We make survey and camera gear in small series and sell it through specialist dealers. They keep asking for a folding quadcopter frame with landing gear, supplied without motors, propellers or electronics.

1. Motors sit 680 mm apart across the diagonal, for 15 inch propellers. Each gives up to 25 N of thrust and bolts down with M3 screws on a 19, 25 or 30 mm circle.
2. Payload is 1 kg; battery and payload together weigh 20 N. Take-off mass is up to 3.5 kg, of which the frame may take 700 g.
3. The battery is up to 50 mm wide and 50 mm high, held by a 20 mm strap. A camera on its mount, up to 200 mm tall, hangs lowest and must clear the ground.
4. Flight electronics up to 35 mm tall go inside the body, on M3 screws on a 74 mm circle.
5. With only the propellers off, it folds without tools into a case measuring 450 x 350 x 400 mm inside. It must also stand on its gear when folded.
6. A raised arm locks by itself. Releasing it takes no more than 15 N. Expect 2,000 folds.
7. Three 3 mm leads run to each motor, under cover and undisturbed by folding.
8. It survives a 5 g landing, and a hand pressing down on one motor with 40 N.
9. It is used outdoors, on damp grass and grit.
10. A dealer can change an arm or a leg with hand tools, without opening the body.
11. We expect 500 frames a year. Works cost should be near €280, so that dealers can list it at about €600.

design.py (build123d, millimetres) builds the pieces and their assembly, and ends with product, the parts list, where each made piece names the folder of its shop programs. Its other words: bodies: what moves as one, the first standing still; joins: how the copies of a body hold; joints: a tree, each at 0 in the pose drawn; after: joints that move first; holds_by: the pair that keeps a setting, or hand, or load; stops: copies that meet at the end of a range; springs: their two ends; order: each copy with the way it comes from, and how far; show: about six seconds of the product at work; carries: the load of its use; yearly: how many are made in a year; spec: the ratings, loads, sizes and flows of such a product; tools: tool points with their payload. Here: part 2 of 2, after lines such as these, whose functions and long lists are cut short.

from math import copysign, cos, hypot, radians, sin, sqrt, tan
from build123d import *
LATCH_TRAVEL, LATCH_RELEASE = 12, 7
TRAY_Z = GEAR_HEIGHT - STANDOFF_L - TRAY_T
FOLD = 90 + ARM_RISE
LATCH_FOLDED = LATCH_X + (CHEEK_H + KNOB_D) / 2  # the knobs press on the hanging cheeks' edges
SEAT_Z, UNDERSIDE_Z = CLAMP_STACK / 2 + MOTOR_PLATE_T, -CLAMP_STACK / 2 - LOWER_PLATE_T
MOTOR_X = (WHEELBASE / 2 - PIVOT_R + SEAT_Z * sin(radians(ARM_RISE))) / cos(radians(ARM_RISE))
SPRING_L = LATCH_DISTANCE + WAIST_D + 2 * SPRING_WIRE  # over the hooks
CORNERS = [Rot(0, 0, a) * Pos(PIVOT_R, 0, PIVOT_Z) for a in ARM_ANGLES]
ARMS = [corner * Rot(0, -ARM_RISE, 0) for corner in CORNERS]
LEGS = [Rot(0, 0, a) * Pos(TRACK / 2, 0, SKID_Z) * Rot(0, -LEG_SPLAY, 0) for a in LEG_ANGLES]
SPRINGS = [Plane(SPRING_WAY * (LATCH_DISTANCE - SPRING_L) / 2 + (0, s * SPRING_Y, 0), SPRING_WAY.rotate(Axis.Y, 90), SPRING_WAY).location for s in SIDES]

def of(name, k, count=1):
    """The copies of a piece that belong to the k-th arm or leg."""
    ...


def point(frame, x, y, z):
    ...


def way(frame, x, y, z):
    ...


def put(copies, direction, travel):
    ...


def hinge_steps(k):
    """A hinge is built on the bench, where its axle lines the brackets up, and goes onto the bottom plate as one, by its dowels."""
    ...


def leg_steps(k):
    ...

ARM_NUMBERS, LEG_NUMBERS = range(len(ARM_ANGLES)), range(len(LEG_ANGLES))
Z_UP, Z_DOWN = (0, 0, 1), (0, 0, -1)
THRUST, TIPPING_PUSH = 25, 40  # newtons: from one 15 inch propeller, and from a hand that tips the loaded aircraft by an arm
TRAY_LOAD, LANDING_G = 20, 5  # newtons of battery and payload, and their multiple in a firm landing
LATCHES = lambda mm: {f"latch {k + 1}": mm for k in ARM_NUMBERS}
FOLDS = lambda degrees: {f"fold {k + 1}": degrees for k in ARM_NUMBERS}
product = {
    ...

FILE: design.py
    "stops": [
        *[{"joint": f"fold {k + 1}", "at": 0, "between": [f"Stop spacer-{k + 1}", of("Hinge bracket", k, 2)[0]]} for k in ARM_NUMBERS],
        *[{"joint": f"fold {k + 1}", "at": FOLD, "between": [of("Tube clamp", k, 4)[0], of("Hinge bracket", k, 2)[0]]} for k in ARM_NUMBERS],
        *[{"joint": f"latch {k + 1}", "at": 0, "between": [of("Latch knob", k, 2)[0], f"Right cheek-{k + 1}"]} for k in ARM_NUMBERS],
        *[{"joint": f"latch {k + 1}", "at": LATCH_TRAVEL, "between": [f"Latch pin-{k + 1}", of("Hinge bracket", k, 2)[0]]} for k in ARM_NUMBERS],
    ],
    "springs": [{"copy": copy, "from": ["frame", point(c * place, 0, 0, 0)], "to": [f"latch {k + 1}", point(c * place, 0, 0, SPRING_L)]}
                for k, c in enumerate(CORNERS) for copy, place in zip(of("Latch spring", k, 2), SPRINGS)],
    "order": [
        {"put": ["Bottom plate-1"]},
        *[{"group": f"socket {k + 1}", "steps": [{"put": of("Leg socket", k)}, put(of("Leg key", k), way(LEGS[k], 0, -1, 0), 25)]} for k in LEG_NUMBERS],
        *[put([f"@socket {k + 1}"], Z_DOWN, 20) for k in LEG_NUMBERS], put(of("Socket screw", 0, 8), Z_UP, 15),
        put(of("Standoff", 0, 4), Z_DOWN, 20), put(of("Standoff screw", 0, 4), Z_UP, 15),
        *[step for k in ARM_NUMBERS for step in hinge_steps(k)],
        put(of("Foot screw", 0, 16), Z_DOWN, 15),
        put(["Top plate-1"], Z_UP, 20), put(of("Top screw", 0, 16), Z_UP, 15),
        put(["Battery tray-1"], Z_DOWN, 20), put(of("Tray screw", 0, 4), Z_DOWN, 15),
        *[step for k in LEG_NUMBERS for step in leg_steps(k)],
    ],
    "show": [
        {"move": LATCHES(LATCH_RELEASE), "seconds": 0.6},
        {"move": FOLDS(FOLD), "seconds": 2},
        {"move": LATCHES(LATCH_FOLDED), "seconds": 0.5},
        {"move": LATCHES(LATCH_RELEASE), "seconds": 0.5},
        {"move": FOLDS(0), "seconds": 2},
        {"move": LATCHES(0), "seconds": 0.4},
    ],
    "tools": [{"on": "Battery tray-1", "at": [0, 0, TRAY_Z], "payload_kg": 1}],
    "carries": [{"on": ["Battery tray-1"], "newtons": TRAY_LOAD}],
    "spec": {
        "grams": 700,
        "loads": [
            *[{"on": "Motor plate-1", "newtons": abs(force), "way": way(ARMS[0], 0, 0, copysign(1, force)), "at": point(ARMS[0], MOTOR_X, 0, SEAT_Z)}
              for force in (THRUST, -TIPPING_PUSH)],  # the four arms are alike
            {"on": "Battery tray-1", "newtons": LANDING_G * TRAY_LOAD, "way": Z_DOWN},
        ],
    },
}
